**Kick-off: driverless lifting vehicle (AGV), 10 t**

Our battery-storage modules wait for the hall crane between assembly, test and dispatch. We need a heavy-duty AGV that fetches them. Our own automation team will build five a year for the group's lines, and maintain them.

**Loads**
- Modules: 10 t on four feet, each 150 mm square, spaced 1,000 mm across and 1,700 mm along. Steel strips as wide as the feet, and flush with their soles, join them lengthwise. The modules' centre of mass is 500 mm above the feet. Stands hold them by their sides, feet 2,100 mm over the floor, with a passage 2,100 mm wide. Lift travel 200 mm, in under a minute.
- After stopping, the module's position must be correctable by 60 mm each way, lengthwise and sideways.
- Cassettes: 1 t, taken low at one end. Underside 150 mm over the floor, 600 mm clear between runners, centre of mass 150 mm in from the face. Never together with a module.

**Vehicle**
- 20 m/min lengthwise and 8 m/min sideways. Empty, it turns within a 4 m circle.
- At most 3.6 m long and 6 t empty.
- Dry indoor concrete, with steps up to 4 mm.
- An eight-hour shift on one charge: four hours' travel and 40 lifts. The plant's charging points give 48 V.
- People share the aisles, so ISO 3691-4 applies.
- A dead vehicle must be freed for towing without its main battery.

**Cost and making**
- Parts and bought work: no more than €130,000 per vehicle.
- Our workshop welds, machines, paints and assembles. Regular suppliers do castings, forgings, mouldings, printed parts, sheet work, gears, springs, heat treatment, plating and circuit boards.

# The design

## What 10 t at 2.1 m means

I reckon with 5 t of vehicle, so 15 t or 147 kN stands on the floor. The lift raises the module's 98 kN and about 22 kN of its own structure. A sideways stop with the load raised is the tipping case. The cassette hangs outside the wheelbase.

## Choosing the layout

| Question | Option | At the brief's limits | Verdict |
|---|---|---|---|
| Running gear | Four driven tyres carry everything | 147 / 4 = 37 kN each; a 280 × 120 tyre is rated 29 kN | lost |
| | Four Mecanum wheels | 37 kN on narrow rollers, and costly wheels | lost |
| | Two swivelling twin-wheel units, four sprung castors | tyres 9 kN each, castors 27 kN | chosen |
| Lifting | Separate lifts for deck and cassette | two sets of guides and actuators | lost |
| | The whole upper body rises and carries both | one lift | chosen |
| Lift drive | Four screw jacks | gearboxes and shafts, and the position correction still needs actuators | lost |
| | Four hydraulic cylinders | one 2 kW pack also drives the correction | chosen |
| Correction | Creep with the wheels | the castors must swing round first | lost |
| | Two crossed slide stages | ±75 mm, vehicle at rest | chosen |

The cost aim decides the lift drive and the steering: the two wheels of a unit turn it by their speed difference, so there are no steering motors.

## A straight path for the load

The feet fix the plan. The deck's slides stand at 996 × 1,700 mm, almost under them. The lower slides are at 900 × 1,700 mm, over the hood's long beams, and the cylinders at 900 × 1,800 mm. Little of the 10 t has to travel sideways through a beam.

The deck has two 12 mm plates with 590 mm open between them, which saves about 140 kg. If a foot misses the ribs, a strip 300 mm wide over a 293 mm span sees 24.5 kN × (293/4 − 150/8) mm / 7,200 mm³ = 185 MPa, against 355.

## Keeping every wheel on the floor

Eight springs of 141 N/mm, pressed 19 mm, and the units' weight put 30 kN on the tyres when empty. Each castor has 8 kN of preload, then gives 3 kN/mm. Under 10 t they sink about 6.5 mm. The tyres then carry 37 kN and each castor 27 kN. A 4 mm step adds 12 kN at most. In sideways travel the leading castors' wheels trail to 0.475 m from the middle and the others' to 0.605 m, so each leading one carries 110 kN × 0.605 / 1.08 / 2 = 31 kN, and 43 on a step, against 44 kN rated. A stop's 25 kN·m add 25 / 1.08 / 2 = 12 kN and make it 55 kN. Lengthwise, where the wheels trail to 0.935 and 1.065 m, a stop on a step makes 29 + 6 + 12 = 47 kN. That needs castors rated for at least 61 kN, a tenth more because the vehicle's weight is an estimate, on springs no stiffer than these that don't bottom under it. They will be bigger, and the present ones swing 17 mm from the drive wheels, under pads only 20 mm thick, so their places and the frame above them have to be worked out again. Each wheel pair rocks ±3° on its unit.

The fixed axle is 50 mm thick at the bearings. With 9.3 kN at 55 mm it sees 42 MPa, and 95 when a side force of half that acts at the floor, 140 mm below.

## Force on each axis

| Axis | Needs | Has |
|---|---|---|
| Wheels | 2.9 kN rolling (2%) + 7.5 kN for 0.5 m/s² = 10.4 kN | 4 × 685 N·m / 0.14 m = 19.6 kN; grip at 0.5 is 18.6 kN |
| Swivel | 2 × 9.3 kN × 0.6 × 30 mm = 335 N·m | 2 × 4.65 kN of grip × 0.245 m = 2,280 N·m |
| Lift | 120 kN | four 80 mm bores at 70 bar net = 141 kN |
| Side shift | 107 kN × 0.08 = 8.6 kN | 50/30 cylinder pulling at 120 bar = 15 kN |
| Long shift | 104 kN × 0.08 = 8.3 kN | the same |

Each 3 kW motor drives through a 16:1 right-angle gearbox and a 21/68 spur pair, 51.8:1 in all. At 2,000 rpm that is 34 m/min. Starting sideways with the leading castors' 200 mm wheels against a 4 mm step takes 2 × 31 kN × 28/96 + 2.9 kN = 21 kN, more than the grip. The new castors need larger wheels, or the tyres more load. A crossed roller ring with a static rating of 173 kN carries each unit. With 19 kN from above and the tyres' full pull at the floor, it sees the equivalent of about 70 kN.

The spring brakes hold 4 × 8 N·m × 51.8 / 0.14 m = 11.8 kN. In a sideways stop with the load raised that tips with 25 kN·m. Holding it down, even with the deck 75 mm off centre, are the castors' 110 kN × 0.475 m − 107 kN × 0.075 m = 44 kN·m. Stronger brakes would eat that margin.

## Guiding the hood and the slides

The cylinders' domed heads float 3 mm each way in their seats, so they don't guide. Four 80 mm posts guide the hood in bronze liners 515 mm apart between centres, with 0.25 mm of play. A flow divider keeps the cylinders level.

Welded seats scatter, so only the two slides on one side guide a stage. Shims behind their bronze gibs set 0.25 mm a side; the other two have 2.25 mm. The shoes run on PTFE discs at 107 kN / 8 / 3,470 mm² = 3.9 MPa. The side shift's bracket has a gusset over each side wall of the beam below, because one in the middle would bend the 5 mm roof.

## Taking the cassette low

A welded frame of 80 × 80 × 4 tube is bolted to the hood with nine M16 screws. Its toe is 500 mm wide, and its top lies 122 mm over the floor. Strain sensors stop the lift at 1.25 t: 12.3 kN × 0.19 m over two tubes is about 41 MPa. Until four sensors in the deck see a module's steel strips, the lift's pressure is also held to 32 bar. Nothing in the model yet keeps the lift from raising a cassette together with a module; the safety controller, which reads both sets of sensors, has to.

About the front castors' wheels the cassette tips with 9.8 kN × 0.71 m = 7 kN·m, and the vehicle's weight holds with 49 kN × 0.935 m = 46 kN·m.

## Five a year: materials and processes

No tool pays back at this volume, so the cost aim points to sawn, laser-cut and machined pieces.

| Pieces | Material | Process | What it asks of the shape |
|---|---|---|---|
| Main beams, toe frame | S355 box | sawn, welded | square cuts or mitres |
| Seats, lugs, brackets | S355, S235 plate | laser, tapped | 2 mm left on seats for facing after stress relief |
| Skins, doors, table girders | S235 | laser, folded | one thickness, open bends |
| Slide boxes, shoes | S355 | sawn, milled | guiding faces and dowel holes in one set-up |
| Hubs | C45 | turned, lands hardened and ground | cone that leads the seal on |
| Drive gears | 16MnCr5 | hobbed, case-hardened | a ground bore in the wheel, a spline in the pinion |
| Posts, spring pins | chromed shafting | cut, tapped | one diameter |
| Liners, gibs | phosphor bronze | turned; sawn | plain sections |
| Gear cases | aluminium 6061 | milled from plate | pockets open to one face |
| Stop-button cups | PA12 | powder printing | 3 to 4 mm walls |

Motors, gearboxes, bearings, tyres, castors, cylinders, hydraulics, battery, drives and controls are bought.

## Current sets the battery

The shift needs 4 h × 1.4 kW travelling, 8 h × 0.53 kW of controls and 0.9 kWh of lifts, about 11 kWh. Current asks for more: four drives at 90 A and 11 A of controls make 371 A. Four 12.8 V, 400 Ah modules rated 400 A give it, and 20.5 kWh. They roll out sideways on a tray.

## Cables and hoses across moving joints

- Motor cables rise through the slewing rings and twist 165° per metre at full lock, over at least 1,090 mm.
- An energy chain of radius 100 mm crosses to the hood.
- The upper shift cylinder's hoses roll in a loop of radius 150 mm.

## People near a closing gap

Each corner has a scanner, a stop button and a lamp. As the hood rises, its seam opens from 8 to 208 mm, and fixed guards close it from inside. Scanners can't see the seam or the toe, so safety edges there stop the lowering and lift again. Skids stand 2 mm below the toe's strip and meet the floor first.

## Assembly and service

The drive units are built on the bench and the chassis is craned onto them. Hydraulics, battery and controls follow, then hood, table, deck, toe frame and panels. Guide bolts are tightened last, with the posts in place. Hatches reach the oil service block and the release battery. For a motor change the vehicle stands on four jack pads.

## Check against the brief

| Target | Verdict |
|---|---|
| 10 t, 200 mm, under a minute | met by calculation: 141 against 120 kN, 40 s at 5 mm/s; load test to follow |
| Feet at 2,100 mm | met: deck at 2,016 mm down, 2,216 mm up |
| 2,100 mm passage | met: 1,819 mm over the scanner roofs |
| Correction of 60 mm | met: 75 mm each way |
| Cassette, 1 t | met by calculation: 28 mm under it, 50 mm each side; load test to follow. Never with a module: not met until the safety controller prevents it |
| 20 and 8 m/min | met: 34 possible lengthwise; sideways limited to 10 |
| 4 m circle | met: 3.6 m |
| 3.6 m long | met: 3.22 m |
| 6 t empty | estimated at 5 t; to be weighed |
| 4 mm steps | not met from rest: 21 kN needed, 18.6 kN of grip; nor in a stop: up to 55 kN sideways and 47 kN lengthwise on a castor rated 44 kN; steady travel, with up to 43 kN, to be tested |
| One shift per charge | to be tested; 11 of 20.5 kWh reckoned |
| 48 V charging | open: the 100 A collector fits a 48 V system, but the 16 cells need up to 58.4 V to fill; the plant must say what its points reach, and if it is less, a step-up charger has to be added |
| ISO 3691-4 | not shown: risk assessment and the safety functions' performance levels to be worked out; braking, stability and detection of people to be tested |
| Towing | to be tested: a key switch puts a buffer battery on the brakes, for about 40 minutes |
| €130,000 | not costed, which quotes for all parts and bought work must settle before release; served by stock sections, no steering motors, and one hydraulic pack |

Weak spots I accept:
- Swinging all four castors round takes 110 kN × 0.6 × 12.5/65 = 12.7 kN, two thirds of the tyres' grip.
- The gear cases clear the floor by 27 mm, and the lowered toe's skids by 22 mm.
- The shims cover the likely scatter of the slide seats, but not every size at its limit at once. Where they fall short, the seats' dowel holes have to be bored anew.
- Laden, the vehicle travels only with the lift raised and the deck centred.

## Castors too weak for a stop on a step

The model that follows still stands on the 44 kN castors. They hold up its release, because 10 t ride on them at over 2 m.

design.py (build123d, millimetres) builds the pieces and their assembly, and ends with product, the parts list, where each made piece names the folder of its shop programs. Its other words: bodies: what moves as one, the first standing still; joins: how the copies of a body hold; joints: a tree, each at 0 in the pose drawn; stops: copies that meet at the end of a range; couples: gears, screws, belts and cables; rolls: how it runs on the floor; springs: their two ends; cables: drawn only; order: each copy with the way it comes from, and how far; show: about six seconds of the product at work; along: threaded on before the wire is fixed; carries: the load of its use; yearly: how many are made in a year; spec: the ratings, loads, sizes and flows of such a product; drives: what moves each axis; tools: tool points with their payload. Part 1 of 6:

FILE: design.py
"""Heavy-duty lifting AGV, 10 t: a chassis on two twin-wheel drive units and four castors, a hood that lifts with its toe frame, and a deck that shifts both ways."""
import math

from build123d import *


# X runs across (the control door is at +X), Y along (the toe frame is at -Y). Tube sections are (wide, high, wall, corner radius).

# Body
HALF_W, HALF_L, CORNER = 850, 1375, 100
SKIRT_Z, CHASSIS_TOP, HOOD_Z, ROOF_Z = 120, 941, 949, 1628
SKIRT_T, SKIRT_R = 5, 6  # plate and inside bend radius
SKIN_T, ROOF_T = 3, 5
RETURN = 45  # the end skins reach this far round the corners
SIDE_HALF = HALF_L - CORNER - RETURN
PANEL_SEAM, PANEL_GAP = 520, 2
CLEAR = {3: 3.4, 4: 4.5, 5: 5.5, 6: 6.6, 8: 9, 10: 11, 12: 13.5, 16: 17.5}  # ISO 273
PITCH = {3: 0.5, 4: 0.7, 5: 0.8, 6: 1, 8: 1.25, 10: 1.5, 12: 1.75, 16: 2, 20: 2.5}
HEAD_SINK = {8: (14, 9), 10: (17.5, 11), 12: (20, 13), 16: (26, 17)}  # counterbores for ISO 4762
SKIM = 2  # milled off the seats of a weldment in one clamping, after welding and stress relief
DOWEL_D, DOWEL_L = 10, 30  # ISO 2338 m6, in holes reamed H7

# Doors and hatches: widths run along Y, heights are over the floor
DOOR, DOOR_Z = (950, 424), 570
HATCH, HATCH_Y, HATCH_Z = (528, 318), 834, 581
COVER_GAP, COVER_EDGE = 2, 15  # joint round a cover; from the opening's edge to its screws
SILL_IN, SILL_OUT, SILL_HINGED = 25, 20, 10  # the frame behind an opening
HINGE_RISE, HINGE_SIZE, HINGE_T, HINGE_HOLES, DOOR_SWING = 150, 60, 6, (19, 36), 175
LATCH_Y, LATCH_RISE, LATCH_SIZE, LATCH_REACH = -405, 142, (110, 40, 8), 62
BEZEL, BEZEL_WIDE, BEZEL_T = (500, 216), 16, 2
RECESS_DEEP, RECESS_T = 22, 2
SCREEN_AT, SCREEN, SCREEN_CUT, SCREEN_HOLES = (-85, 0), (220, 160), (192, 138), (206, 146)  # the cut-out of a 7-inch panel
BUTTON_HOLE, BUTTON_D = 22.3, 22  # IEC 60947-5-1
ALARM_AT, SWITCH_AT, KEY_AT, BUTTONS_AT = (60, 52), (65, -12), (60, -64), [(150, 52), (150, -12)]

# Corner fittings
LAMP_Z, LAMP_D, LAMP_NECK = 860, 56, 30
STOP_Z, CUP_FLANGE, CUP_D, CUP_DEEP, CUP_T, CUP_HOLES = 731, (104, 86), 62, 26, 4, 62
SCANNER_Z, SCANNER_OUT, SCANNER_SIZE, SCANNER_HOLES = 311, 76, 62, 44
VISOR_W, VISOR_H, VISOR_OUT, VISOR_T, SHELF_W = 126, 124, 112, 4, 66
VISOR_HOLES, VISOR_FIRST, LEAD_RISE, LEAD_HOLE = (104, 26), 14, 22, 16
ANTENNA_X, ANTENNA_Z, ANTENNA, ANTENNA_NECK = 300, 660, (50, 24), 16  # on the rear skirt

# Chassis frame
BEAM, TIE = (150, 150, 8, 16), (150, 60, 6, 12)
BEAM_X, CROSS_Y = 625, 475
BASE_Z, FRAME_TOP = 275, 915
BASE_TOP, FRAME_Z = BASE_Z + BEAM[1], FRAME_TOP - BEAM[1]
BEAM_IN, BEAM_OUT = BEAM_X - BEAM[0] / 2, BEAM_X + BEAM[0] / 2
BEAM_END = HALF_L - SKIRT_T - BEAM[0]
BAY_Y = CROSS_Y - BEAM[0] / 2
FLOOR_T, FLOOR_LAP = 10, 50
FLOOR_Z = BASE_TOP + FLOOR_T
RIB_Y, RIB_T, RIB_HOLE, RIB_HOLE_Z = 525, 8, 80, 510
LEDGE_X, LEDGE_HOLE = 650, 40
JACK_Z, JACK_PAD = 110, (170, 12)  # jacks and forks bear here, 10 under the skirt's edge
GUARD_X, GUARD_Y, GUARD_TOP, GUARD_T, GUARD_FOOT, GUARD_PITCH = 787, 1264, 1170, 2, 34, 580
GUARD_SLOT = 8  # overall, along a side guard
LIFT_PLATE_T, LIFT_PLATE_END, LIFT_PLATE_FACED, LOOM_HOLE, HOSE_HOLE = 25, 1250, 1090, 200, 70
LIFT_PLATE_Z = FRAME_TOP + LIFT_PLATE_T - SKIM
HOSE_Y, CHARGE_WAY = 700, (315, 610)
CASTOR_X, CASTOR_Y, CASTOR_H, CASTOR_D, CASTOR_TRAIL, CASTOR_ARM = 540, 1000, 255, 200, 65, 200  # as far out as the skirt hides them
CASTOR_PLATE, CASTOR_HOLES = (330, 230, 16), (275, 175)
COLLECTOR_AT, COLLECTOR, COLLECTOR_HOLES = (816, 870, 150), (50, 140, 56), 110

# Drive units; along the axle, sizes count from the unit's middle
UNIT_Y, WHEEL_D, TYRE_W, TRACK = 900, 280, 120, 490
RIM_ID, RIM_WEB_AT, RIM_WEB_T, RIM_PILOT, RIM_PCD = 214, 270, 20, 120, 150
AXLE_Z = WHEEL_D / 2
MODULE, WHEEL_TEETH, PINION_TEETH, BACKLASH, GEARBOX_RATIO = 3, 68, 21, 0.15, 16
GEAR_CENTRES = MODULE * (WHEEL_TEETH + PINION_TEETH) / 2
CHEEK_IN, CHEEK_T, CHEEK_HALF, CHEEK_Z, CHEEK_TOP = 85, 20, 235, 45, 320
CHEEK_OUT = CHEEK_IN + CHEEK_T
GEARBOX, GEARBOX_TOP, GEARBOX_PILOT, GEARBOX_PCD, GEARBOX_SHAFT = 120, 110, 90, 120, 32
SPLINE_MODULE, SPLINE_TEETH, SPLINE_PLAY = 1.25, 24, 0.02  # DIN 5480, 32 x 1.25 x 24
MOTOR, MOTOR_PILOT, MOTOR_PCD, MOTOR_SHAFT, MOTOR_FLANGE_T = 130, 110, 145, 22, 14
STATOR_L, BRAKE_L, ENCODER_L, MOTOR_PLUG = 190, 60, 35, (-76, 165, 12)  # the sockets: across, along, high
MOTOR_SOCKETS = {"power": (-19, 20), "encoder": (6, 9), "brake": (24, 6)}  # place, and the cable's diameter
SOCKET_Y, SADDLE, SADDLE_TOP, SADDLE_NOTCH = GEAR_CENTRES + MOTOR_PLUG[0], (194, 132), 450, (76, 26)  # the saddle holds the motor cables on the bogie
CABLE_FRAME, CABLE_FRAME_HOLES = (110, 28, 14), 92
TWIST_Y, TWIST_Z, TWIST_R = 16, 1330, 150  # the cables' free length: off the steering axis, its top, its bend
LOOM_POST_Y, LOOM_POST, LOOM_WINDOW, LOOM_POST_HOLES = 570, (120, 60, 50), (72, 60), (80, 38)  # the post: wide, foot, over its window's middle
GEAR_AT, GEAR_W, GEAR_BORE, GEAR_PCD, GEAR_SCREWS = 124, 36, 130, 156, 6
PINION_AT, PINION_W, PINION_SINK = 122, 40, (41, 6)
BEARING_D, BEARING_OD, BEARING_T, CONE_W, CUP_W = 50, 90, 21.75, 20, 17  # 30210
SEAL_D, SEAL_W, AXLE_D, AXLE_MIDDLE = 65, 10, 70, 80
HUB_D, HUB_AT, HUB_END, INNER_BEARING, OUTER_BEARING = 180, 148, 316, 190, 265
HUB_LAND, HUB_CONE, HUB_NECK = 24, 10, 173  # the case seal's land, and its lead-in to ISO 6194
WASHER_D, WASHER_T, SHIM_T = 62, 8, 1
AXLE_END = OUTER_BEARING + BEARING_T - SHIM_T
CASE_BACK_T, CASE_BACK_HOLES, CASE_BACK_PCD = 6, (90, 60), 116  # round the axle and round the gearbox's shaft
CASE_H, CASE_DEEP, CASE_ROOMS, CASE_RECESS = 70, 53, (216, 140), (30, 6)  # rooms for the two gears; a recess for the pinion's bolt
CASE_CORNERS, CASE_R, CASE_HOLES, CASE_SINK = [(-116, 66), (-69, 113), (90, 113), (213, 52)], 20, [(-84, 84), (84, 84), (203, 42)], (11, 15.5)  # the upper half
CASE_SEAL, CASE_LIP, CASE_DOWEL, CASE_DOWEL_DEEP = (210, 15), 186, (108, 80), 15
PORT_D, PORT_PITCH, PORT_L, PORT_Z, PORT_X, CASE_LEVEL = 12, 1.5, 10, 25, 40, -30  # DIN 906 M12 x 1.5; the grease's level, from the axle
PLATE_T = 25  # bogie ends, yoke and carrier
ROCKER_Z, ROCKER_D, ROCKER_SWING, ROCKER_STOP = 250, 40, 3, 100
ROCKER_BUSH, ROCKER_HEAD, ROCKER_PCD = (44, 26, 53, 2), (82, 10), 62
LEG_Y = CHEEK_HALF + PLATE_T + ROCKER_BUSH[3] + SHIM_T + 0.3  # with end play
YOKE_Z, YOKE, LEG_WIDE, LEG_Z = 570, (270, 600, PLATE_T - SKIM), (250, 140), 115
YOKE_WEB_X, YOKE_WEB_T, YOKE_WEB_Z, YOKE_ARCH = 108, 10, 345, (240, 110)  # the arch: its flat length, and the web's depth over it
RING_D, RING_OD, RING_H, RING_RACE, RING_PCI, RING_PCO, RING_HOLES = 160, 295, 35, 227.5, 184, 270, 12
SEAT_T, SEAT_PILOT, SEAT_BORE, RING_SINK = 8, 140, 120, 2
RING_Z = YOKE_Z + YOKE[2] + SEAT_T
RING_TOP = RING_Z + RING_H
CARRIER_Z, CARRIER, CARRIER_HOLE = RING_TOP - RING_SINK, 540, 244
CARRIER_TOP = CARRIER_Z + PLATE_T
STEER_MODULE, STEER_TEETH, SENSE_TEETH, STEER_W, STEER_PILOT = 2, 110, 20, 10, 5
SENSE_X = STEER_MODULE * (STEER_TEETH + SENSE_TEETH) / 2
SENSE_SHAFT, SENSE_FLAT, SENSE_HUB, SENSE_FLANGE, SENSE_HOLES, SENSE_PILOT = 10, 4.5, (28, 10), 64, 52, 32
SENSE_PLATE_T, SENSE_FOOT = 5, (48, 50)
STEER, PEG_Y, PEG_SHOE, PEG_NOSE, PEG_NECK, PEG_HOLES, PEG_KEEPER_T = 180, 185, (100, 40, 12), (34, 37), 24, 70, 6
SPRING_PITCH, DROOP, BUMP = 380, 15, 25
SPRING_OD, SPRING_WIRE, SPRING_COILS, SPRING_FREE = 126, 18, 6, 263
SOCKET_D, SOCKET_H, SOCKET_COLLAR, BORING_STOCK = 84, 100, (130, 12), 0.6
SPRING_L = FRAME_TOP - CARRIER_TOP - SOCKET_COLLAR[1]
PIN_D, PIN_PLAY, PIN_BUSH, PIN_KEEPER_D = 60, 0.1, (65, 40), 80
SLEEVE_D, SLEEVE_SPIGOT, SLEEVE_ID, SLEEVE_L, SLEEVE_FLANGE, SLEEVE_HOLES = 82, 78, 63, 560, (140, 20 - SKIM), 104
SLEEVE_Z = CARRIER_TOP + SOCKET_H + BUMP
PIN_L = SLEEVE_Z + SLEEVE_L + DROOP - CARRIER_Z
RUN_FIT, PRESS_FIT, BUSH_FIT = 0.05, 0.05, 0.1  # off a running shaft; on a bearing that has a shoulder; on a bush

# Hood frame
RAIL, MAST, MAST_X = (50, 50, 5, 8), (100, 100, 6, 12), 200
HOOD_TOP = ROOF_Z - ROOF_T
HOOD_BEAM_Z = HOOD_TOP - BEAM[1]
HOOD_END = HALF_L - SKIN_T - BEAM[0]
RAIL_X, RAIL_HALF, END_RAIL_HALF = HALF_W - SKIN_T - RAIL[0] / 2, 1270, 745
PANEL_EDGE = 12  # from a side panel's seam to its screws
HOSE_DROP_X, HOSE_LOOP_Y, HOSE_LOOP_R, HOSE_LEG = 96, -1000, 150, 60  # the long shift's hoses roll in a loop under the table
CLAMP_X, HOSE_CLAMP, CLAMP_WAYS, HOSE_TAB = 20, (30, 53, 30), 29, (40, 64, 12)  # DIN 3015-3
ROOF_HOLES, GROMMET_D = [(110, HOSE_LOOP_Y + 2 * HOSE_LOOP_R), (-77, -190)], 60
SEAM_EDGE, SEAM_EDGE_IN = (30, 14), 10  # the safety edge inside the seam; its flanks slope at 45 degrees, and pass the skirt's top 13 off
MAST_FOOT_T, MAST_VENT = 6, 12

# Lift
LIFT, LIFT_X, LIFT_Y, POST_Y = 200, 450, 900, 1085
LIFT_PAD, LIFT_PAD_Y = (200, 400, 20 - SKIM), 1000
LIFT_PAD_Z = HOOD_BEAM_Z - LIFT_PAD[2]
RAM_BORE, RAM_ROD, RAM_TUBE, RAM_L, RAM_FLANGE, RAM_HOLES, RAM_NECK = 80, 55, 95, 360, (150, 25), 110, 40
RAM_PORT = (18, -100, 65)
LIFT_BAR, TOE_BAR = 85, 32  # the lift's own relief valves, with a load on the deck and without
LIFT_LOSS = 15  # bar that the flow divider, the holding valves, the hoses and the seals take behind the reliefs
LIFT_FORCE = round(4 * math.pi * (RAM_BORE / 2) ** 2 * (LIFT_BAR - LIFT_LOSS) / 10, -2)
THRUST_D, THRUST_H, THRUST_SINK, THRUST_PCD, KEEPER_T, ROD_FLOAT = 145, 42, 17, 116, 15, 3
POST_D, POST_FLANGE, POST_HUB, POST_PCD = 80, (180, 30), (112, 30), 150
GUIDE_OD, GUIDE_SPIGOT, GUIDE_ID, GUIDE_Z, GUIDE_FLANGE, GUIDE_HOLES, LINER = 120, 115, 84, 820, (150, 190, 20 - SKIM), (100, 145), (92, 60)
GUIDE_TOP = LIFT_PAD_Z - POST_FLANGE[1] - POST_HUB[1]
POST_L = LIFT_PAD_Z - POST_FLANGE[1] - GUIDE_Z + LIFT
COLLAR, POST_PLAY, GUIDE_NIPPLE = (106, 28), 0.25, 430

# Slides, table and deck
SHIFT, SLIDE_Y, SLIDE_X = 75, 850, 498
BOX_L, BOX_W, BOX_H, BOX_FLOOR, BOX_END_T = 325, 150, 50, 10, 10
SHOE_W, SHOE_H, SHOE_PLAY, SHOE_HOLES, SHOE_GROOVE = 102, 40, 4.5, 90, (20, 11.5)
GIB, GIB_RISE, BOX_NIPPLE = (BOX_L - 1, 16, 12), 1, (-30, 15)  # the shoe can rise 1 and sink 3 before it meets a gib
FREE_GIB_T = 11.5  # on the side of a stage that doesn't guide it
GIB_SHIM_H, GIB_SHIM_T, GIB_SHIM_NOTCH = 30, 1.5, (12, 10)  # behind each guiding gib
BOX_DOWEL_X, SHOE_DOWEL, BASE_DOWEL_DEEP = 95, (75, 30), 10
LINING_D, LINING_BORE, LINING_T, LINING_SINK = 70, 22, 4, 2
SHOE_L, SHOE_Z = BOX_L - 2 * SHIFT, BOX_FLOOR + LINING_T - LINING_SINK
BOX_HOLE_ROWS = 127.5  # between the screws and dowels of its two walls
BOX_WALL_Y = BOX_HOLE_ROWS / 2
GIB_PITCH, GIB_Z, BOX_END_Z, BOX_SLOT, BOX_SLOT_Z = 125, 29, 32, (90, 8), 17
SLIDE_PLATE, SLIDE_CAP_T, SLIDE_BASE_T, ROOF_BASE_T = (375, 185), 20 - SKIM, 20 - SKIM, 12 - SKIM
SLIDE_H = SHOE_Z + SHOE_H + SLIDE_CAP_T
TABLE_Z = ROOF_Z + ROOF_BASE_T + SLIDE_H
HOSE_LOOP_Z = (ROOF_Z + TABLE_Z) / 2
TABLE_HALF_L, GIRDER_W, GIRDER_H, GIRDER_T, GIRDER_R = 1075, 375, 108, 6, 8
GIRDER_IN = LIFT_X - GIRDER_W / 2
WEB_T, WEB_PITCH, TABLE_TIE_Y = 10, 120, 300
DECK_Z = TABLE_Z + GIRDER_H + SLIDE_BASE_T + SLIDE_H
DECK_HALF_W, DECK_HALF_L, DECK_OPEN, DECK_T, DECK_RIB_Y = 738, 1285, 295, 12, 350
RIM, JOIST, THICK_JOIST = (50, 100, 5, 6), (100, 100, 6, 8), (100, 100, 10, 15)
DECK_TOP = DECK_Z + RIM[1] + DECK_T
RIM_CUT = CORNER - RIM[0] * math.tan(math.radians(22.5)) / math.sqrt(2)  # the corner, on the rim's centre line
NOSE, NOSE_L, NOSE_TOP = (160, 68, 8), 180, 1760
DOUBLER_L, DOUBLER_T = 170, 15
NOSE_RIB_T, NOSE_RIB_X, NOSE_RIB_H = 20, 25, 32
HEEL_FLAT, HEEL_TIP = 50, 8
SHIFT_Z, CROSS_SHIFT_Z = 1848, 1686
BRACKET_W, BRACKET_T, BRACKET_OVER, GUSSET = 160, 20, 52, (50, 10, 15)
ROOF_GUSSET_Y = (BEAM[0] - GUSSET[2]) / 2  # one over each side wall of the hood's middle cross beam
PUSH_BORE, PUSH_ROD, PUSH_TUBE, PUSH_L, PUSH_FLANGE, PUSH_HOLES = 50, 30, 60, 275, (100, 20), 76
PUSH_REACH, PUSH_STUD, PUSH_PORT = 377, (20, 50), (76, -28, (38, 76))
LOAD_SENSORS, LOAD_SENSOR = (1040, 1200), (18, 55)
LUG, LUG_UNDER, LUG_SLOT = (140, 150), 26, 23

# Toe frame
TUBE = (80, 80, 4, 5)
FRAME_HALF, TOE_Z, GRID_TOP, LOOP_HALF, LOOP_TOP = 680, 30, 840, 250, 1308
TOE_OUT, TOE_T = 290, 12
PAD_W, PAD_TOP, PAD_T = 400, 1562, 20
MOUNT, MOUNT_Z, BOLT_Z, BOLT_PITCH = (440, 470), 1035, 1114, (130, 63)
FRAME_BACK = -HALF_L + SKIN_T - 2 * PAD_T
ROLLER_X, ROLLER_Z, ROLLER_D, ROLLER_W, ROLLER_HUB, ROLLER_BORE = FRAME_HALF - TUBE[0] / 2, 296, 125, 50, 60, 20
ROLLER_Y, ROLLER_SLOT = FRAME_BACK + ROLLER_D / 2, (56, 124)
BLOCK, BLOCK_BORE, BLOCK_SCREW = (40, 41, 35), 10, 47
DRAIN_AT = (285, 372)
TOE_EDGE, PAD_NOTCH = (TUBE[0], 6), (24, 30)  # the safety strip under the frame, and the way in for its lead
SKID, SKID_UNDER, SKID_X = (24, 60, 20), 2, (120, 400)  # long, high, thick; below the strip; inside the toe and behind the rail
TOE_SENSOR, TOE_SENSOR_T, TOE_SENSOR_HOLES, TOE_SENSOR_Z = (26, 80, 16), 6, (16, 66), 200

# Battery, hydraulics and electrics
BATTERY_X, CELLS, CELL, CELL_EAR, CELL_POST = -350, 4, (440, 186, 260), (470, 5), (340, 12)
TRAY, TRAY_T, TRAY_APRON, TRAY_HOLES, CATCH = (570, 792, 60), 6, 175, (-440, 380), (20, 30, 40, 10)  # the catch: nose, foot, high, thick
BED, BED_X, BED_Y, BED_ROLLER, BED_PITCH, BED_HOLES = (750, 40, 16), -445, 240, 12, 50, 325  # the two roller tracks
TRAY_Z = FLOOR_Z + BED[2]
TRAY_RUN, TRAY_STEP, TRAY_STOP_X, TRAY_KEEPER = 400, 17, -735, (190, 22, 37, 10)  # the keeper: long, wide at the column and beyond it, thick
HANDLE_X, HANDLE = -445, (200, 57, 14)
APRON_X, FUSE_Y, ISOLATOR_Y, MANAGER_Y = -727, 145, 40, -155  # the row on the tray's apron
PLUG, PLUG_SOCKET, PLUG_WAYS, MANAGER = (34, 70, 170), (66, 80, 70), 56, (66, 90, 60)
PLUG_X, PLUG_Z, LEDGE_WAY_Y = -760, 660, 470
REST_Y, REST, REST_SLOT = 310, (64, 150), (PLUG[0] + 2, 50)  # the fork on the tray that takes the pulled plug
LINK = (30, 4)
PACK_X, PACK_HOLES, BUFFER, PAN, PAN_T, PAN_Y = 250, (220, 520), (50, 30), (300, 700, 25), 2, -30
PACK_Z = FLOOR_Z + PAN_T + BUFFER[1]
SERVICE_AT, SERVICE, SERVICE_HOLES, SERVICE_SHELF_T = (BEAM_X, -760), (100, 140, 110), (70, 170), 12
RELEASE_AT = (SERVICE_AT[0], -SERVICE_AT[1])
PACK_PORT, PACK_TOP = (-60, 0, 200), 250
RELIEF_X, RELIEF, RELIEF_HOLES = -25, (56, 96, 50), (42, 82)
DIVIDER_X, DIVIDER, DIVIDER_HOLES = 20, (100, 280, 90), 310
BACKPLATE_X, BACKPLATE_W, BACKPLATE_TOP, BACKPLATE_T, BACKPLATE_FOOT = 523, 760, 745, 3, 40
DIN_RAIL, DIN_Z, DIN_L = (35, 7.5), (670, 510), 720  # EN 60715
LOOM_SLOT, LOOM_Z = (710, 30), 575
CONTROLS = {"PLC": (-290, 130, 100, 75), "Release switch": (-195, 45, 90, 75), "Safety controller": (-122, 90, 100, 110), "Navigation computer": (15, 170, 110, 70),
            "Radio": (130, 45, 110, 90), "Branch fuses": (185, 45, 90, 80), "Converter": (260, 85, 110, 110)}  # place on the rail, then wide, high, deep
TERMINALS = (700, 50, 48)
DRIVE_PLATE, DRIVE_PLATE_HOLES = (700, 930, 10), (640, 880)
DRIVE_Z = FRAME_TOP + DRIVE_PLATE[2]
SERVO_AT, SERVO, SERVO_HOLES = (72, 330), (130, 200, 62), (90, 216)
BUSBAR, BUSBAR_HOLES = (200, 120, 50), 220
POWER_X, AUX_X = -290, 250  # the two rows on the drive plate
CONTACTORS_AT, CONTACTOR, CONTACTOR_HOLES = [(POWER_X, -190), (POWER_X, -30), (AUX_X, 170)], (66, 72), 84
SOUNDER_AT, FAN_AT, FAN, FAN_HOLES = (AUX_X, 330), (AUX_X, -200), (120, 38), 105
FUSE, FAN_GUARD_T = (50, 110, 50), 2
BOARD_AT, BOARD, BOARD_HOLES, STANDOFF = (AUX_X, 0), (84, 130, 1.6), (74, 40), 10
BOARD_PLUGS = (28, 116)  # between the four brake terminals
GAUGE_AT, GAUGE = (-330, 790), (60, 70)
LEAD, HEAVY_LEAD, BRANCH_LEAD, CHARGE_LEAD, LIFT_HOSE, SHIFT_HOSE = 6, 21, 10, 12, 16, 14
CHAIN, CHAIN_IN, CHAIN_R, CHAIN_LINK, CHAIN_LEG, CHAIN_FLANGE, CHAIN_HOLES = (35, 141), (25, 125), 100, 40, 150, (180, 4), 160  # the energy chain from chassis to hood
CHAIN_Z, LOOM_HIGH = 1380, 1450  # its two ends with the hood down, and the level of the hoses over them
STRAP, BRIDGE_X, BRIDGE_SPAN, BRIDGE_FOOT, HANGER_W = (50, 6), 320, 750, 45, 330
HANGER_X = BRIDGE_X - 2 * CHAIN_R


# ---- Shapes that many pieces share

BELOW = (Align.CENTER, Align.CENTER, Align.MAX)
ABOVE = (Align.CENTER, Align.CENTER, Align.MIN)
SIDES = (1, -1)


def grid(dx, dy, at=(0, 0), nx=2, ny=2):
    return [(at[0] + (i - (nx - 1) / 2) * dx, at[1] + (j - (ny - 1) / 2) * dy) for i in range(nx) for j in range(ny)]


def ring(pcd, count, start=0, at=(0, 0)):
    turns = [math.radians(start + 360 * k / count) for k in range(count)]
    return [(at[0] + pcd / 2 * math.cos(t), at[1] + pcd / 2 * math.sin(t)) for t in turns]


def frame(origin, z=(0, 0, 1), x=(1, 0, 0)):
    return Plane(origin, x_dir=x, z_dir=z).location


def box_tube(section, length, start=0, end=0):
    """Box section along X, centred; a mitre moves its cut by tan(angle) x y."""
    wide, high, wall, radius = section
    with BuildPart() as tube:
        with BuildSketch(Plane.YZ):
            RectangleRounded(wide, high, radius)
            RectangleRounded(wide - 2 * wall, high - 2 * wall, radius - wall, mode=Mode.SUBTRACT)
        extrude(amount=length / 2 + (wide if start or end else 0), both=True)
        if start or end:
            for way, mitre in ((-1, start), (1, end)):
                split(bisect_by=Plane((way * length / 2, 0, 0), z_dir=(-way, way * math.tan(math.radians(mitre)), 0)))
    return tube.part


def plate(wide, long, thick, *holes, radius=0):
    """A rectangle on z = 0, centred; holes are (diameter, places)."""
    with BuildPart() as part:
        with BuildSketch():
            RectangleRounded(wide, long, radius) if radius else Rectangle(wide, long)
            for d, places in holes:
                with Locations(*places):
                    Circle(d / 2, mode=Mode.SUBTRACT)
        extrude(amount=thick)
    return part.part


def bent_section(points, thick, radius):
    """The section of a bent sheet: one face runs through the points, and the metal lies on its left."""
    path = [Vector(*p) for p in points]
    left = [Vector(a.Y - b.Y, b.X - a.X).normalized() for a, b in zip(path, path[1:])]
    other = [p + (m + n) * (thick / (1 + m.dot(n))) for p, m, n in zip(path, left[:1] + left, left + left[-1:])]
    with BuildSketch() as section:
        Polygon(*path, *other[::-1], align=None)
        for k in range(1, len(path) - 1):
            outer, inner = (path, other) if left[k - 1].cross(left[k]).Z > 0 else (other, path)
            fillet(section.vertices().sort_by_distance(outer[k])[0], radius + thick)
            fillet(section.vertices().sort_by_distance(inner[k])[0], radius)
    return section.sketch


def u_section(wide, high, thick, radius):
    return bent_section([(-wide / 2, high), (-wide / 2, 0), (wide / 2, 0), (wide / 2, high)], thick, radius)


def contour(steps, edge, inside=False):
    """(radius, z) along steps of (diameter, from, to), with every outside corner chamfered; a gap between two steps is a cone."""
    way, points = (-1 if inside else 1), []
    for k, (d, z0, z1) in enumerate(steps):
        for z, near, into in ((z0, k - 1, 1), (z1, k + 1, -1)):
            drop = way * (d - steps[near][0]) / 2 if 0 <= near < len(steps) else math.inf
            size, cone = min(edge, drop / 2), drop < math.inf and z not in steps[near][1:]
            points += [(d / 2 - way * size, z), (d / 2, z + into * size)][::into] if drop > 0 and d and not cone else [(d / 2, z)]
    return points


def turned(outside, bore=None, edge=1):
    """A piece turned about Z from its outside steps and its bore's."""
    inner = contour(bore, edge, inside=True) if bore else [(0, outside[0][1]), (0, outside[-1][2])]
    with BuildPart() as part:
        with BuildSketch(Plane.XZ):
            Polygon(*contour(outside, edge), *inner[::-1], align=None)
        revolve(axis=Axis.Z)
    return part.part


def tapped_hole(d, deep):
    """A blind tapped hole down from z = 0, drilled three pitches deeper than its thread."""
    core, floor = (d - PITCH[d]) / 2, -deep - 3 * PITCH[d]
    with BuildPart() as hole:
        with BuildSketch(Plane.XZ):
            Polygon((0, 0), (d / 2, 0), (d / 2, -deep), (core, -deep), (core, floor), (0, floor - core / math.tan(math.radians(59))), align=None)
        revolve(axis=Axis.Z)
    return hole.part


def seat_hole(d, thick):
    """A bored seat through a plate that lies on z = 0, with a lead-in at the top."""
    with BuildPart() as hole:
        with BuildSketch(Plane.XZ):
            Polygon((0, 0), (d / 2, 0), (d / 2, thick - 1), (d / 2 + 1, thick), (0, thick), align=None)
        revolve(axis=Axis.Z)
    return hole.part


def gear_outline(module, teeth, root_radius=0):
    """Involute teeth of 20 degrees, with a gap on +X."""
    pitch, angle = module * teeth / 2, math.radians(20)
    base, tip, root = pitch * math.cos(angle), pitch + module, pitch - 1.25 * module
    start = max(base, root)

    def flank(k, side, r):
        roll = math.acos(min(base / r, 1))
        half = (math.pi * module - BACKLASH) / (4 * pitch) + math.tan(angle) - angle - math.tan(roll) + roll
        turn = 2 * math.pi * (k + 0.5) / teeth + side * half
        return Vector(r * math.cos(turn), r * math.sin(turn))

    edges = [Edge.make_line(flank(0, -1, tip), flank(0, 1, tip)), Edge.make_line(flank(0, 1, root), flank(1, -1, root))]
    for k, side in ((0, 1), (1, -1)):
        edges.append(Edge.make_three_point_arc(*(flank(k, side, r) for r in (start, (start + tip) / 2, tip))))
        if start > root:
            edges.append(Edge.make_line(flank(k, side, root), flank(k, side, start)))
    tooth = Wire(edges)
    if root_radius:
        tooth = tooth.fillet_2d(root_radius, [corner for corner in tooth.vertices() if Vector(corner).length < root + 0.01])
    with BuildSketch() as outline:
        make_face([edge.rotate(Axis.Z, 360 * k / teeth) for k in range(teeth) for edge in tooth.edges()])
    return outline.sketch


def octagon(half_w, half_l, cut):
    with BuildSketch() as outline:
        Rectangle(2 * half_w, 2 * half_l)
        chamfer(outline.vertices(), cut)
    return outline.sketch


# ---- Chassis frame

CHAMFER_X = HALF_W - CORNER / 2
SKIRT_CORNERS = [frame((s * CHAMFER_X, CORNER / 2, 0), (s, -1, 0), (1, s, 0)) for s in SIDES]  # on an end skirt: z out, y up
VISOR_SCREWS = grid(*VISOR_HOLES, (0, VISOR_FIRST + 1.5 * VISOR_HOLES[1]), ny=4)
HATCH_SCREWS = grid(HATCH[0] - 2 * COVER_EDGE, HATCH[1] - 2 * COVER_EDGE)
SPRING_SPOTS = grid(SPRING_PITCH, SPRING_PITCH)
SLEEVE_SCREWS = grid(SLEEVE_HOLES, SLEEVE_HOLES)
LIFT_PLATE_CLAMPS = grid(BEAM_X + LIFT_PLATE_FACED / 2, 300, (0, (CROSS_Y + LIFT_PLATE_END) / 2 - UNIT_Y), ny=3)  # they hold it while it is faced
SIDE_GUARD_SCREWS = grid(0, GUARD_PITCH, (GUARD_X - GUARD_FOOT + 12, 0), 1, 5)
END_GUARD_SCREWS = grid(GUARD_PITCH, 0, (0, GUARD_Y + GUARD_FOOT - 14), 3, 1)
BACKPLATE_SCREWS = grid(0, BACKPLATE_W / 2 - 40, (BACKPLATE_X - BACKPLATE_FOOT + 14, 0), 1, 3)
SMALL_FEET = grid(CONTACTOR_HOLES, 0, ny=1)
TRAY_SCREWS = grid(0, TRAY_HOLES[1], (TRAY_HOLES[0], 0), nx=1)
BED_SCREWS = grid(2 * BED_HOLES, 0, ny=1) + [(BED_PITCH / 2, 0)]
BED_SPOTS = grid(0, 2 * BED_Y, (BED_X, 0), nx=1)
PLUG_LEADS = grid(0, PLUG_WAYS, (APRON_X, LEDGE_WAY_Y), nx=1)  # plus, minus
LOOM_POST_SCREWS = grid(LOOM_POST_HOLES[0], 0, (0, LOOM_POST_HOLES[1]), ny=1)
RIB_X, RIB_Z = (HALF_W - SKIRT_T + BEAM_OUT) / 2, (FRAME_TOP + BASE_Z) / 2
HOSE_WAYS = grid(2 * LIFT_X, 0, (0, HOSE_Y), ny=1)


def make_long_beam():
    return box_tube(BEAM, 2 * BEAM_END)


def make_base_cross_beam():
    return box_tube(BEAM, 2 * BEAM_IN)


def make_top_cross_beam():
    with BuildPart() as beam:
        add(make_base_cross_beam())
        with Locations(*[(x, y - CROSS_Y, BEAM[1] / 2) for x, y in grid(*DRIVE_PLATE_HOLES) if y > 0]):
            Hole(8 / 2, BEAM[2])  # M8, for the drive plate
    return beam.part


def make_end_beam():
    with BuildPart() as beam:
        add(box_tube(BEAM, 2 * BEAM_OUT))
        with Locations(*[(x, y - BEAM_END - BEAM[0] / 2, BEAM[1] / 2) for x, y in END_GUARD_SCREWS]):
            Hole(5 / 2, BEAM[2])  # M5, for the end guard
    return beam.part


def make_end_tie():
    return box_tube(TIE, 2 * BEAM_OUT)


def make_column():
    return box_tube(BEAM, FRAME_Z - BASE_TOP)


def make_castor_arm():
    return box_tube(BEAM, CASTOR_ARM)


def make_castor_pad():
    return plate(CASTOR_PLATE[0] + 15, CASTOR_PLATE[1] + 20, BASE_Z - CASTOR_H, (16, grid(*CASTOR_HOLES)), radius=15)


def make_jack_post():
    return box_tube(BEAM, BASE_Z - JACK_Z - JACK_PAD[1])


def make_jack_pad():
    return plate(JACK_PAD[0], JACK_PAD[0], JACK_PAD[1], (12, [(0, 0)]), radius=20)


def make_service_shelf():
    return plate(SERVICE[0] + 10, SERVICE_HOLES[1] + 30, SERVICE_SHELF_T, (8, grid(*SERVICE_HOLES)), radius=6)


def make_bay_floor():
    with BuildPart() as floor:
        with BuildSketch():
            Rectangle(2 * (BEAM_OUT - BEAM[3]), 2 * (BAY_Y - 15))
            Rectangle(2 * (BEAM_IN - 15), 2 * (BAY_Y + FLOOR_LAP))
            with Locations((BED_X, 0)):
                Rectangle(BED[0], 2 * (BAY_Y - 15))  # it carries the roller tracks out to the door
        extrude(amount=FLOOR_T)
        with Locations(*grid(*PACK_HOLES, (PACK_X, 0))):
            Hole(CLEAR[10] / 2)
        with Locations(*[(BATTERY_X + x, y) for x, y in TRAY_SCREWS], *grid(0, DIVIDER_HOLES, (DIVIDER_X, 0), nx=1), *BACKPLATE_SCREWS):
            Hole(8 / 2)
        with Locations(*BED_SPOTS), Locations(*BED_SCREWS):
            Hole(6 / 2)
    return floor.part


def make_lift_plate():
    """Carries one drive unit, two cylinders and two guides; the origin is the unit's axis."""
    rams, guides = grid(2 * LIFT_X, 0, (0, LIFT_Y - UNIT_Y), ny=1), grid(2 * LIFT_X, 0, (0, POST_Y - UNIT_Y), ny=1)
    with BuildPart() as lift_plate:
        with BuildSketch():
            with Locations((0, (CROSS_Y + LIFT_PLATE_END) / 2 - UNIT_Y)):
                RectangleRounded(2 * BEAM_X, LIFT_PLATE_END - CROSS_Y, 20)
            Circle(LOOM_HOLE / 2, mode=Mode.SUBTRACT)
            with Locations(*SPRING_SPOTS):
                Circle(SLEEVE_SPIGOT / 2 + 1, mode=Mode.SUBTRACT)
            with Locations(*guides):
                Circle(GUIDE_SPIGOT / 2 + 1, mode=Mode.SUBTRACT)
            with Locations(*[(x, y - UNIT_Y) for x, y in (*HOSE_WAYS, CHARGE_WAY)]):
                Circle(HOSE_HOLE / 2, mode=Mode.SUBTRACT)
        extrude(amount=LIFT_PLATE_T)
        with Locations((0, 0, LIFT_PLATE_T)):
            Box(LIFT_PLATE_FACED, LIFT_PLATE_END, SKIM, align=BELOW, mode=Mode.SUBTRACT)  # one flat seat for guides, cylinders and sleeves
        with Locations(*LIFT_PLATE_CLAMPS):
            Hole(CLEAR[8] / 2)
        with Locations(*[p for at in rams for p in grid(RAM_HOLES, RAM_HOLES, at)], *[p for at in guides for p in grid(*GUIDE_HOLES, at)]):
            Hole(16 / 2)
        with Locations(*SPRING_SPOTS), Locations(*SLEEVE_SCREWS):
            Hole(12 / 2)
        with Locations((GAUGE_AT[0], GAUGE_AT[1] - UNIT_Y)), Locations(*SMALL_FEET):
            Hole(6 / 2)
        with Locations((0, LOOM_POST_Y - UNIT_Y)), Locations(*LOOM_POST_SCREWS):
            Hole(8 / 2)
    return lift_plate.part


def make_skirt_rib():
    return plate(HALF_W - SKIRT_T - BEAM_OUT, FRAME_TOP - BASE_Z - 2 * BEAM[3], RIB_T, (RIB_HOLE, [(0, RIB_HOLE_Z - RIB_Z)]))


def make_socket_rib():
    """The skirt rib beside the battery door, which carries the battery's socket."""
    with BuildPart() as rib:
        add(make_skirt_rib())
        with Locations((PLUG_X + RIB_X, PLUG_Z - RIB_Z)), Locations(*SMALL_FEET):
            Hole(6 / 2)
    return rib.part


def make_ledge():
    with BuildPart() as ledge:
        with BuildSketch():
            add(octagon(HALF_W - SKIRT_T, HALF_L - SKIRT_T, CORNER))
            with Locations((LEDGE_X, 0)):
                Rectangle(HALF_W, 2 * HALF_L, align=(Align.MIN, Align.CENTER), mode=Mode.INTERSECT)
        extrude(amount=SKIRT_T)
        with Locations(*SIDE_GUARD_SCREWS):
            Hole(5 / 2)
        with Locations(*[(-x, -y) for x, y in PLUG_LEADS]):
            Hole(LEDGE_HOLE / 2)
    return ledge.part


def make_collector_shelf():
    return plate(2 * (HALF_W - SKIRT_T - COLLECTOR_AT[0]), COLLECTOR[1] + 10, RIB_T, (8, grid(0, COLLECTOR_HOLES, nx=1)))


def make_side_guard():
    """With the end guards it closes the gap that opens under the hood."""
    with BuildPart() as guard:
        extrude(Plane.XZ * bent_section([(-GUARD_FOOT, 0), (0, 0), (0, GUARD_TOP - FRAME_TOP - SKIRT_T)], GUARD_T, GUARD_T), amount=GUARD_Y, both=True)
        with Locations(*[(x - GUARD_X, y) for x, y in SIDE_GUARD_SCREWS if y == 0]):
            Hole(CLEAR[5] / 2)
        with BuildSketch():
            with Locations(*[(x - GUARD_X, y) for x, y in SIDE_GUARD_SCREWS if y != 0]):
                SlotOverall(GUARD_SLOT, CLEAR[5], rotation=90)  # the middle screw places the guard, and the others stand in slots
        extrude(amount=GUARD_T, mode=Mode.SUBTRACT)
    return guard.part


def make_end_guard():
    with BuildPart() as guard:
        extrude(Plane.YZ * bent_section([(0, GUARD_TOP - FRAME_TOP), (0, 0), (GUARD_FOOT, 0)], GUARD_T, GUARD_T), amount=GUARD_X - GUARD_T - 1, both=True)
        with Locations((LEDGE_X - 10 + CORNER, 0), (10 - LEDGE_X - CORNER, 0)):
            Box(2 * CORNER, 3 * GUARD_FOOT, 24, mode=Mode.SUBTRACT)  # clears the ledges
        with Locations(*[(x, y - GUARD_Y + GUARD_T) for x, y in END_GUARD_SCREWS]):
            Hole(CLEAR[5] / 2)
    return guard.part


# ---- Chassis skin, door and corner fittings


def end_corners(inset=0):
    """One end of the body from above, round both its corners; the end's face lies on y = inset."""
    along = inset * math.tan(math.radians(22.5))
    right = [(HALF_W - CORNER - along, inset), (HALF_W - inset, CORNER + along), (HALF_W - inset, CORNER + RETURN)]
    return [(-x, y) for x, y in right[::-1]] + right


def end_section(thick, radius):
    return bent_section(end_corners(), thick, radius)


def end_skirt():
    with BuildPart() as skirt:
        extrude(Plane.XY.offset(SKIRT_Z) * end_section(SKIRT_T, SKIRT_R), amount=CHASSIS_TOP - SKIRT_Z)
        for d, places in ((LAMP_NECK + 0.5, [(0, LAMP_Z)]), (CUP_D + 0.5, [(0, STOP_Z)]), (LEAD_HOLE, [(0, SCANNER_Z + LEAD_RISE)]),
                          (5, grid(CUP_HOLES, CUP_HOLES, (0, STOP_Z)) + [(x, SCANNER_Z + y) for x, y in VISOR_SCREWS])):
            with Locations(*SKIRT_CORNERS), Locations(*places):
                Hole(d / 2, SKIRT_T + 1)
    return skirt.part


ANTENNA_SPOTS = [frame((s * ANTENNA_X, 0, ANTENNA_Z), (0, -1, 0)) for s in SIDES]


def make_rear_skirt():
    with BuildPart() as skirt:
        add(end_skirt())
        with Locations(*ANTENNA_SPOTS):
            Hole(ANTENNA_NECK / 2 + 0.25, SKIRT_T)
    return skirt.part


def make_front_skirt():
    with BuildPart() as skirt:
        add(end_skirt())
        with BuildSketch(Plane.XZ):
            with Locations(*grid(2 * ROLLER_X, 0, (0, ROLLER_Z), ny=1)):
                RectangleRounded(*ROLLER_SLOT, 3)
                with Locations(*grid(2 * BLOCK_SCREW, 0, ny=1)):
                    Circle(CLEAR[8] / 2)
            with Locations(DRAIN_AT):
                Circle(6)
        extrude(amount=-SKIRT_T, mode=Mode.SUBTRACT)
    return skirt.part


def hinge_screws(side):
    """On the fixed leaves (1) or the door's (-1), from the door's middle."""
    return [p for rise in (HINGE_RISE, -HINGE_RISE) for p in grid(0, HINGE_HOLES[1], (DOOR[0] / 2 + side * HINGE_HOLES[0], rise), nx=1)]


def make_door_side():
    """Its outer face lies on z = 0 and the floor on y = 0. The far side's copy"""
    with BuildPart() as side:
        with BuildSketch():
            with Locations((0, (SKIRT_Z + CHASSIS_TOP) / 2)):
                Rectangle(2 * SIDE_HALF, CHASSIS_TOP - SKIRT_Z)
            with Locations((0, DOOR_Z)):
                RectangleRounded(*DOOR, 5, mode=Mode.SUBTRACT)
            with Locations(*grid(2 * HATCH_Y, 0, (0, HATCH_Z), ny=1)):
                RectangleRounded(*HATCH, 5, mode=Mode.SUBTRACT)
        extrude(amount=-SKIRT_T)
        with Locations((0, DOOR_Z)), Locations(*hinge_screws(1)):
            Hole(CLEAR[6] / 2)
    return side.part


def make_hatch_sill():
    """The frame that is welded behind an opening."""
    with BuildPart() as part:
        with BuildSketch():
            RectangleRounded(HATCH[0] + 2 * SILL_OUT, HATCH[1] + 2 * SILL_OUT, 10)
            RectangleRounded(HATCH[0] - 2 * SILL_IN, HATCH[1] - 2 * SILL_IN, 10, mode=Mode.SUBTRACT)
        extrude(amount=SKIRT_T)
        with Locations(*HATCH_SCREWS):
            Hole(5 / 2)
    return part.part


def make_door_sill():
    """Narrow on the hinge side, where it runs between the hinges' nuts."""
    with BuildPart() as part:
        with BuildSketch():
            with Locations(((SILL_HINGED - SILL_OUT) / 2, 0)):
                RectangleRounded(DOOR[0] + SILL_OUT + SILL_HINGED, DOOR[1] + 2 * SILL_OUT, 10)
            with Locations(((SILL_IN - SILL_HINGED) / 2, 0)):
                RectangleRounded(DOOR[0] - SILL_IN - SILL_HINGED, DOOR[1] - 2 * SILL_IN, 10, mode=Mode.SUBTRACT)
        extrude(amount=SKIRT_T)
    return part.part


def make_hatch():
    return plate(HATCH[0] - 2 * COVER_GAP, HATCH[1] - 2 * COVER_GAP, SKIRT_T, (CLEAR[5], HATCH_SCREWS), radius=3)


BEZEL_IN = (BEZEL[0] - 2 * BEZEL_WIDE, BEZEL[1] - 2 * BEZEL_WIDE)
BEZEL_SCREWS = [p for p in grid((BEZEL[0] - BEZEL_WIDE) / 2, (BEZEL[1] - BEZEL_WIDE) / 2, nx=3, ny=3) if p != (0, 0)]
LATCH_SPOTS = grid(0, 2 * LATCH_RISE, (LATCH_Y, 0), nx=1)


def make_battery_cover():  # a plain door on the control door's hinges and latches
    return plate(DOOR[0] - 2 * COVER_GAP, DOOR[1] - 4 * COVER_GAP, SKIRT_T, (BUTTON_HOLE, LATCH_SPOTS), (CLEAR[6], hinge_screws(-1)), radius=3)

def make_door():
    with BuildPart() as door:
        add(make_battery_cover())
        with BuildSketch():
            RectangleRounded(*BEZEL_IN, 4)
        extrude(amount=SKIRT_T, mode=Mode.SUBTRACT)
        with Locations(*BEZEL_SCREWS):
            Hole(4 / 2)
    return door.part


def make_bezel():
    with BuildPart() as bezel:
        add(plate(*BEZEL, BEZEL_T, (CLEAR[4], BEZEL_SCREWS), radius=6))
        with BuildSketch():
            RectangleRounded(*BEZEL_IN, 4)
        extrude(amount=BEZEL_T, mode=Mode.SUBTRACT)
    return bezel.part


def make_control_recess():
    wide, high = BEZEL_IN[0] + 2 * RECESS_T, BEZEL_IN[1] + 2 * RECESS_T
    with BuildPart() as recess:
        extrude(Plane.XZ * u_section(wide, RECESS_DEEP, RECESS_T, RECESS_T), amount=high / 2 - 2 * RECESS_T, both=True)
        extrude(Plane.YZ * u_section(high, RECESS_DEEP, RECESS_T, RECESS_T), amount=wide / 2 - 2 * RECESS_T, both=True)
        with BuildSketch():
            with Locations(SCREEN_AT):
                RectangleRounded(*SCREEN_CUT, 2)
                with Locations(*grid(*SCREEN_HOLES)):
                    Circle(CLEAR[4] / 2)
            with Locations(ALARM_AT, SWITCH_AT, KEY_AT, *BUTTONS_AT):
                Circle(BUTTON_HOLE / 2)
        extrude(amount=RECESS_T, mode=Mode.SUBTRACT)
    return recess.part


def make_scanner_bracket():
    """Its back lies on z = 0 and the scanner stands on y = 0, under the roof."""
    low, top = -VISOR_T, VISOR_H - VISOR_T
    section = bent_section([(VISOR_OUT, top), (0, top), (0, low), (VISOR_OUT, low)], VISOR_T, VISOR_T)
    with BuildPart() as bracket:
        extrude(Plane.ZY * section, amount=VISOR_W / 2, both=True)
        chamfer(bracket.edges().filter_by(Axis.Y).group_by(Axis.Z)[-1].group_by(Axis.Y)[-1], 20)
        with Locations(*grid(VISOR_W + SHELF_W, 0, (0, low), ny=1)):
            Box(VISOR_W, 5 * VISOR_T, 3 * VISOR_OUT, mode=Mode.SUBTRACT)  # the shelf is as narrow as the scanner
        with Locations(*VISOR_SCREWS):
            Hole(CLEAR[5] / 2, VISOR_T)
        with Locations((0, LEAD_RISE)):
            Hole(LEAD_HOLE / 2, VISOR_T)
        with Locations(*[frame((x, 0, SCANNER_OUT), (0, 1, 0)) for x, _ in grid(SCANNER_HOLES, 0, ny=1)]):
            Hole(CLEAR[4] / 2, VISOR_T)
    return bracket.part


def make_stop_cup():
    with BuildPart() as cup:
        with BuildSketch():
            Circle(CUP_FLANGE[0] / 2)
            Rectangle(*CUP_FLANGE, mode=Mode.INTERSECT)
            with Locations(*grid(CUP_HOLES, CUP_HOLES)):
                Circle(CLEAR[5] / 2, mode=Mode.SUBTRACT)
        extrude(amount=CUP_T)
        Cylinder(CUP_D / 2, CUP_DEEP + CUP_T, align=BELOW)
        with Locations((0, 0, -CUP_DEEP)):
            Cylinder(CUP_D / 2 - 3, CUP_DEEP + CUP_T, align=ABOVE, mode=Mode.SUBTRACT)
        Hole(BUTTON_HOLE / 2)
    return cup.part


def make_roller_block():
    with BuildPart() as block:
        Box(*BLOCK, align=ABOVE)
        Hole(BLOCK_BORE / 2)
        with Locations(frame((0, -BLOCK[1] / 2, BLOCK[2] + ROLLER_HUB / 2 - BLOCK_SCREW), (0, -1, 0))):
            add(tapped_hole(8, 13), mode=Mode.SUBTRACT)
    return block.part


ROLLER_AXLE_HALF, ROLLER_SEAT = ROLLER_HUB / 2 + BLOCK[2], ROLLER_HUB / 2 - 0.1
ROLLER_AXLE = [(BLOCK_BORE - RUN_FIT, -ROLLER_AXLE_HALF, -ROLLER_SEAT), (ROLLER_BORE - 0.02, -ROLLER_SEAT, ROLLER_SEAT), (BLOCK_BORE - RUN_FIT, ROLLER_SEAT, ROLLER_AXLE_HALF)]


def make_roller_axle():
    return turned(ROLLER_AXLE)


# ---- Drive units

RIM_SCREWS = ring(RIM_PCD, 6, 30)
GEARBOX_SCREWS = ring(GEARBOX_PCD, 4, 45)
ROCKER_SCREWS = ring(ROCKER_PCD, 3, 90)
OUTER_RING_SCREWS = ring(RING_PCO, RING_HOLES, 180 / RING_HOLES)
SENSE_SCREWS = grid(0, SENSE_FOOT[1], (SENSE_FOOT[0], 0), nx=1)
CASE_SCREWS = CASE_HOLES + [(x, -y) for x, y in CASE_HOLES]
CASE_BACK_SCREWS = ring(CASE_BACK_PCD, 4, 45)
CASE_DOWELS = grid(0, 2 * CASE_DOWEL[1], (CASE_DOWEL[0], 0), nx=1)
CABLE_FRAME_SCREWS = grid(CABLE_FRAME_HOLES, 0, ny=1)
CARRIER_CLAMPS = ring(CARRIER - 60, 4)  # they hold it while it is milled


def make_bogie_cheek():
    """The origin is the axle. One gearbox bolts to it; the other goes in through its window."""
    with BuildPart() as cheek:
        with BuildSketch():
            with Locations((0, (CHEEK_Z + CHEEK_TOP) / 2 - AXLE_Z)):
                Rectangle(2 * CHEEK_HALF, CHEEK_TOP - CHEEK_Z)
            with Locations((-GEAR_CENTRES, (GEARBOX_TOP - GEARBOX / 2) / 2)):
                RectangleRounded(GEARBOX + 8, GEARBOX / 2 + GEARBOX_TOP + 8, 10, mode=Mode.SUBTRACT)
        extrude(amount=CHEEK_T)
        add(seat_hole(AXLE_D + 0.1, CHEEK_T), mode=Mode.SUBTRACT)
        with Locations((GEAR_CENTRES, 0)):
            add(seat_hole(GEARBOX_PILOT, CHEEK_T), mode=Mode.SUBTRACT)
            with Locations(*GEARBOX_SCREWS):
                Hole(CLEAR[10] / 2)
        with Locations(*CASE_BACK_SCREWS):
            Hole(6 / 2)
        with Locations(*CASE_DOWELS):
            Hole(DOWEL_D / 2)
    return cheek.part


def make_loom_saddle():
    """Stands on the cheeks, with its top on z = 0 and its legs toward +Z. The motors' cables pass through its notches."""
    with BuildPart() as saddle:
        extrude(Plane.XZ * u_section(SADDLE[0], SADDLE_TOP - CHEEK_TOP, STRAP[1], STRAP[1]), amount=SADDLE[1] / 2, both=True)
        with BuildSketch():
            with Locations(*grid(0, SADDLE[1], nx=1)):
                RectangleRounded(SADDLE_NOTCH[0], 2 * SADDLE_NOTCH[1], 4)
        extrude(amount=STRAP[1], mode=Mode.SUBTRACT)
        with Locations(*grid(CABLE_FRAME_HOLES, 2 * SOCKET_Y)):
            Hole(6 / 2)
    return saddle.part


def make_loom_post():
    """Holds the motor cables on the chassis, 1090 or more from the saddle: at full lock they twist 165 degrees a metre, of the 180 that they are rated for."""
    (wide, foot, over), rise = LOOM_POST, TWIST_Z - LIFT_PLATE_Z
    with BuildPart() as post:
        extrude(Plane.YZ * bent_section([(0, rise + over), (0, 0), (foot, 0)], STRAP[1], STRAP[1]), amount=wide / 2, both=True)
        with BuildSketch(Plane.XZ):
            with Locations((0, rise)):
                RectangleRounded(*LOOM_WINDOW, 4)
                with Locations(*grid(CABLE_FRAME_HOLES, 2 * TWIST_Y)):
                    Circle(6 / 2)
        extrude(amount=-STRAP[1], mode=Mode.SUBTRACT)
        with Locations(*LOOM_POST_SCREWS):
            Hole(CLEAR[8] / 2)
    return post.part


ROCKER_STOP_HOLE = round(16 + 4 * ROCKER_STOP * math.sin(math.radians(ROCKER_SWING / 2)), 1)  # an M16 screw ends the swing in it
FIXTURE_HOLES = grid(ROCKER_STOP, ROCKER_STOP)  # they hold it while its seat is bored


def make_bogie_end():
    """The origin is the rocker's axis."""
    with BuildPart() as end:
        with BuildSketch():
            with Locations((0, (CHEEK_Z + CHEEK_TOP) / 2 - ROCKER_Z)):
                RectangleRounded(2 * (CHEEK_OUT + 15), CHEEK_TOP - CHEEK_Z, 10)
            with Locations((0, -ROCKER_STOP)):
                Circle(ROCKER_STOP_HOLE / 2, mode=Mode.SUBTRACT)
            with Locations(*FIXTURE_HOLES):
                Circle(CLEAR[6] / 2, mode=Mode.SUBTRACT)
        extrude(amount=PLATE_T)
        add(seat_hole(ROCKER_BUSH[0], PLATE_T), mode=Mode.SUBTRACT)
    return end.part


SEAL_LAND = HUB_AT - 8
AXLE = [(BEARING_D, -AXLE_END, -INNER_BEARING), (SEAL_D, -INNER_BEARING, -SEAL_LAND), (AXLE_D, -SEAL_LAND, -CHEEK_IN), (AXLE_MIDDLE, -CHEEK_IN, CHEEK_IN),
        (AXLE_D, CHEEK_IN, SEAL_LAND), (SEAL_D, SEAL_LAND, INNER_BEARING), (BEARING_D, INNER_BEARING, AXLE_END)]  # the cheeks stop on its middle
END_THREAD = (16, 36)  # in the ends of axles, spring pins and posts


def tapped_shaft(steps):
    with BuildPart() as shaft:
        add(turned(steps))
        with Locations((0, 0, steps[-1][2]), frame((0, 0, steps[0][1]), (0, 0, -1))):
            add(tapped_hole(*END_THREAD), mode=Mode.SUBTRACT)
    return shaft.part


def make_axle():
    return tapped_shaft(AXLE)


END_WASHER = [(WASHER_D, 0, WASHER_T)], [(CLEAR[16], 0, WASHER_T)]


def make_end_washer():
    return turned(*END_WASHER)


CUP_SEAT = BEARING_OD - PRESS_FIT
GEAR_BACK = GEAR_AT + GEAR_W
HUB = ([(GEAR_BORE - RUN_FIT, HUB_AT, GEAR_BACK), (HUB_D, GEAR_BACK, GEAR_BACK + HUB_LAND), (HUB_NECK, GEAR_BACK + HUB_LAND + HUB_CONE, RIM_WEB_AT), (RIM_PILOT - RUN_FIT, RIM_WEB_AT, HUB_END)],
       [(CUP_SEAT, HUB_AT, INNER_BEARING + BEARING_T), (BEARING_OD - 12, INNER_BEARING + BEARING_T, OUTER_BEARING), (CUP_SEAT, OUTER_BEARING, HUB_END)])
HUB_THREAD, RIM_THREAD = (10, 20), (12, 20)


def make_wheel_hub():
    """The case seal slides up a cone onto its land, which is hardened and plunge-ground."""
    with BuildPart() as hub:
        add(turned(*HUB))
        with Locations(*[frame((x, y, GEAR_BACK), (0, 0, -1)) for x, y in ring(GEAR_PCD, GEAR_SCREWS)]):
            add(tapped_hole(*HUB_THREAD), mode=Mode.SUBTRACT)
        with Locations((0, 0, RIM_WEB_AT)), Locations(*RIM_SCREWS):
            add(tapped_hole(*RIM_THREAD), mode=Mode.SUBTRACT)
    return hub.part


WHEEL_GEAR = [(MODULE * (WHEEL_TEETH + 2), 0, GEAR_W)], [(GEAR_BORE, 0, GEAR_W)]
SPLINE_BORE = GEARBOX_SHAFT - 2 * SPLINE_MODULE
PINION = [(MODULE * (PINION_TEETH + 2), 0, PINION_W)], [(SPLINE_BORE, 0, PINION_W - PINION_SINK[1]), (PINION_SINK[0], PINION_W - PINION_SINK[1], PINION_W)]
SENSE_PINION = [(STEER_MODULE * (SENSE_TEETH + 2), 0, STEER_W), (SENSE_HUB[0], STEER_W, STEER_W + SENSE_HUB[1])], [(SENSE_SHAFT, 0, STEER_W + SENSE_HUB[1])]


ROOT_R = 0.4 * MODULE  # as the hob leaves it


def gear(blank, module, teeth, root_radius=0):
    with BuildPart() as part:
        add(turned(*blank, edge=0.5))
        extrude(gear_outline(module, teeth, root_radius), amount=blank[0][-1][2], mode=Mode.INTERSECT)
    return part.part


def make_wheel_gear():
    with BuildPart() as wheel:
        add(gear(WHEEL_GEAR, MODULE, WHEEL_TEETH, ROOT_R))
        with Locations(*ring(GEAR_PCD, GEAR_SCREWS)):
            Hole(CLEAR[10] / 2)
    return wheel.part


def spline_corners(shaft=False, bore=SPLINE_BORE):
    """The section of the hub's bore, or of the shaft, which clears it at tips and roots. The involute flanks are drawn straight"""
    outer, inner = (d / 2 - 0.1 * SPLINE_MODULE * shaft for d in (GEARBOX_SHAFT, bore))
    corners = []
    for k in range(SPLINE_TEETH):
        for side, r in ((-1, inner), (-1, outer), (1, outer), (1, inner)):
            half = (math.pi * SPLINE_MODULE / 2 - SPLINE_PLAY * shaft) / 2 - (r - (GEARBOX_SHAFT - SPLINE_MODULE) / 2) * math.tan(math.radians(30))
            turn = 2 * math.pi * k / SPLINE_TEETH + side * half / r
            corners.append((r * math.cos(turn), r * math.sin(turn)))
    return corners
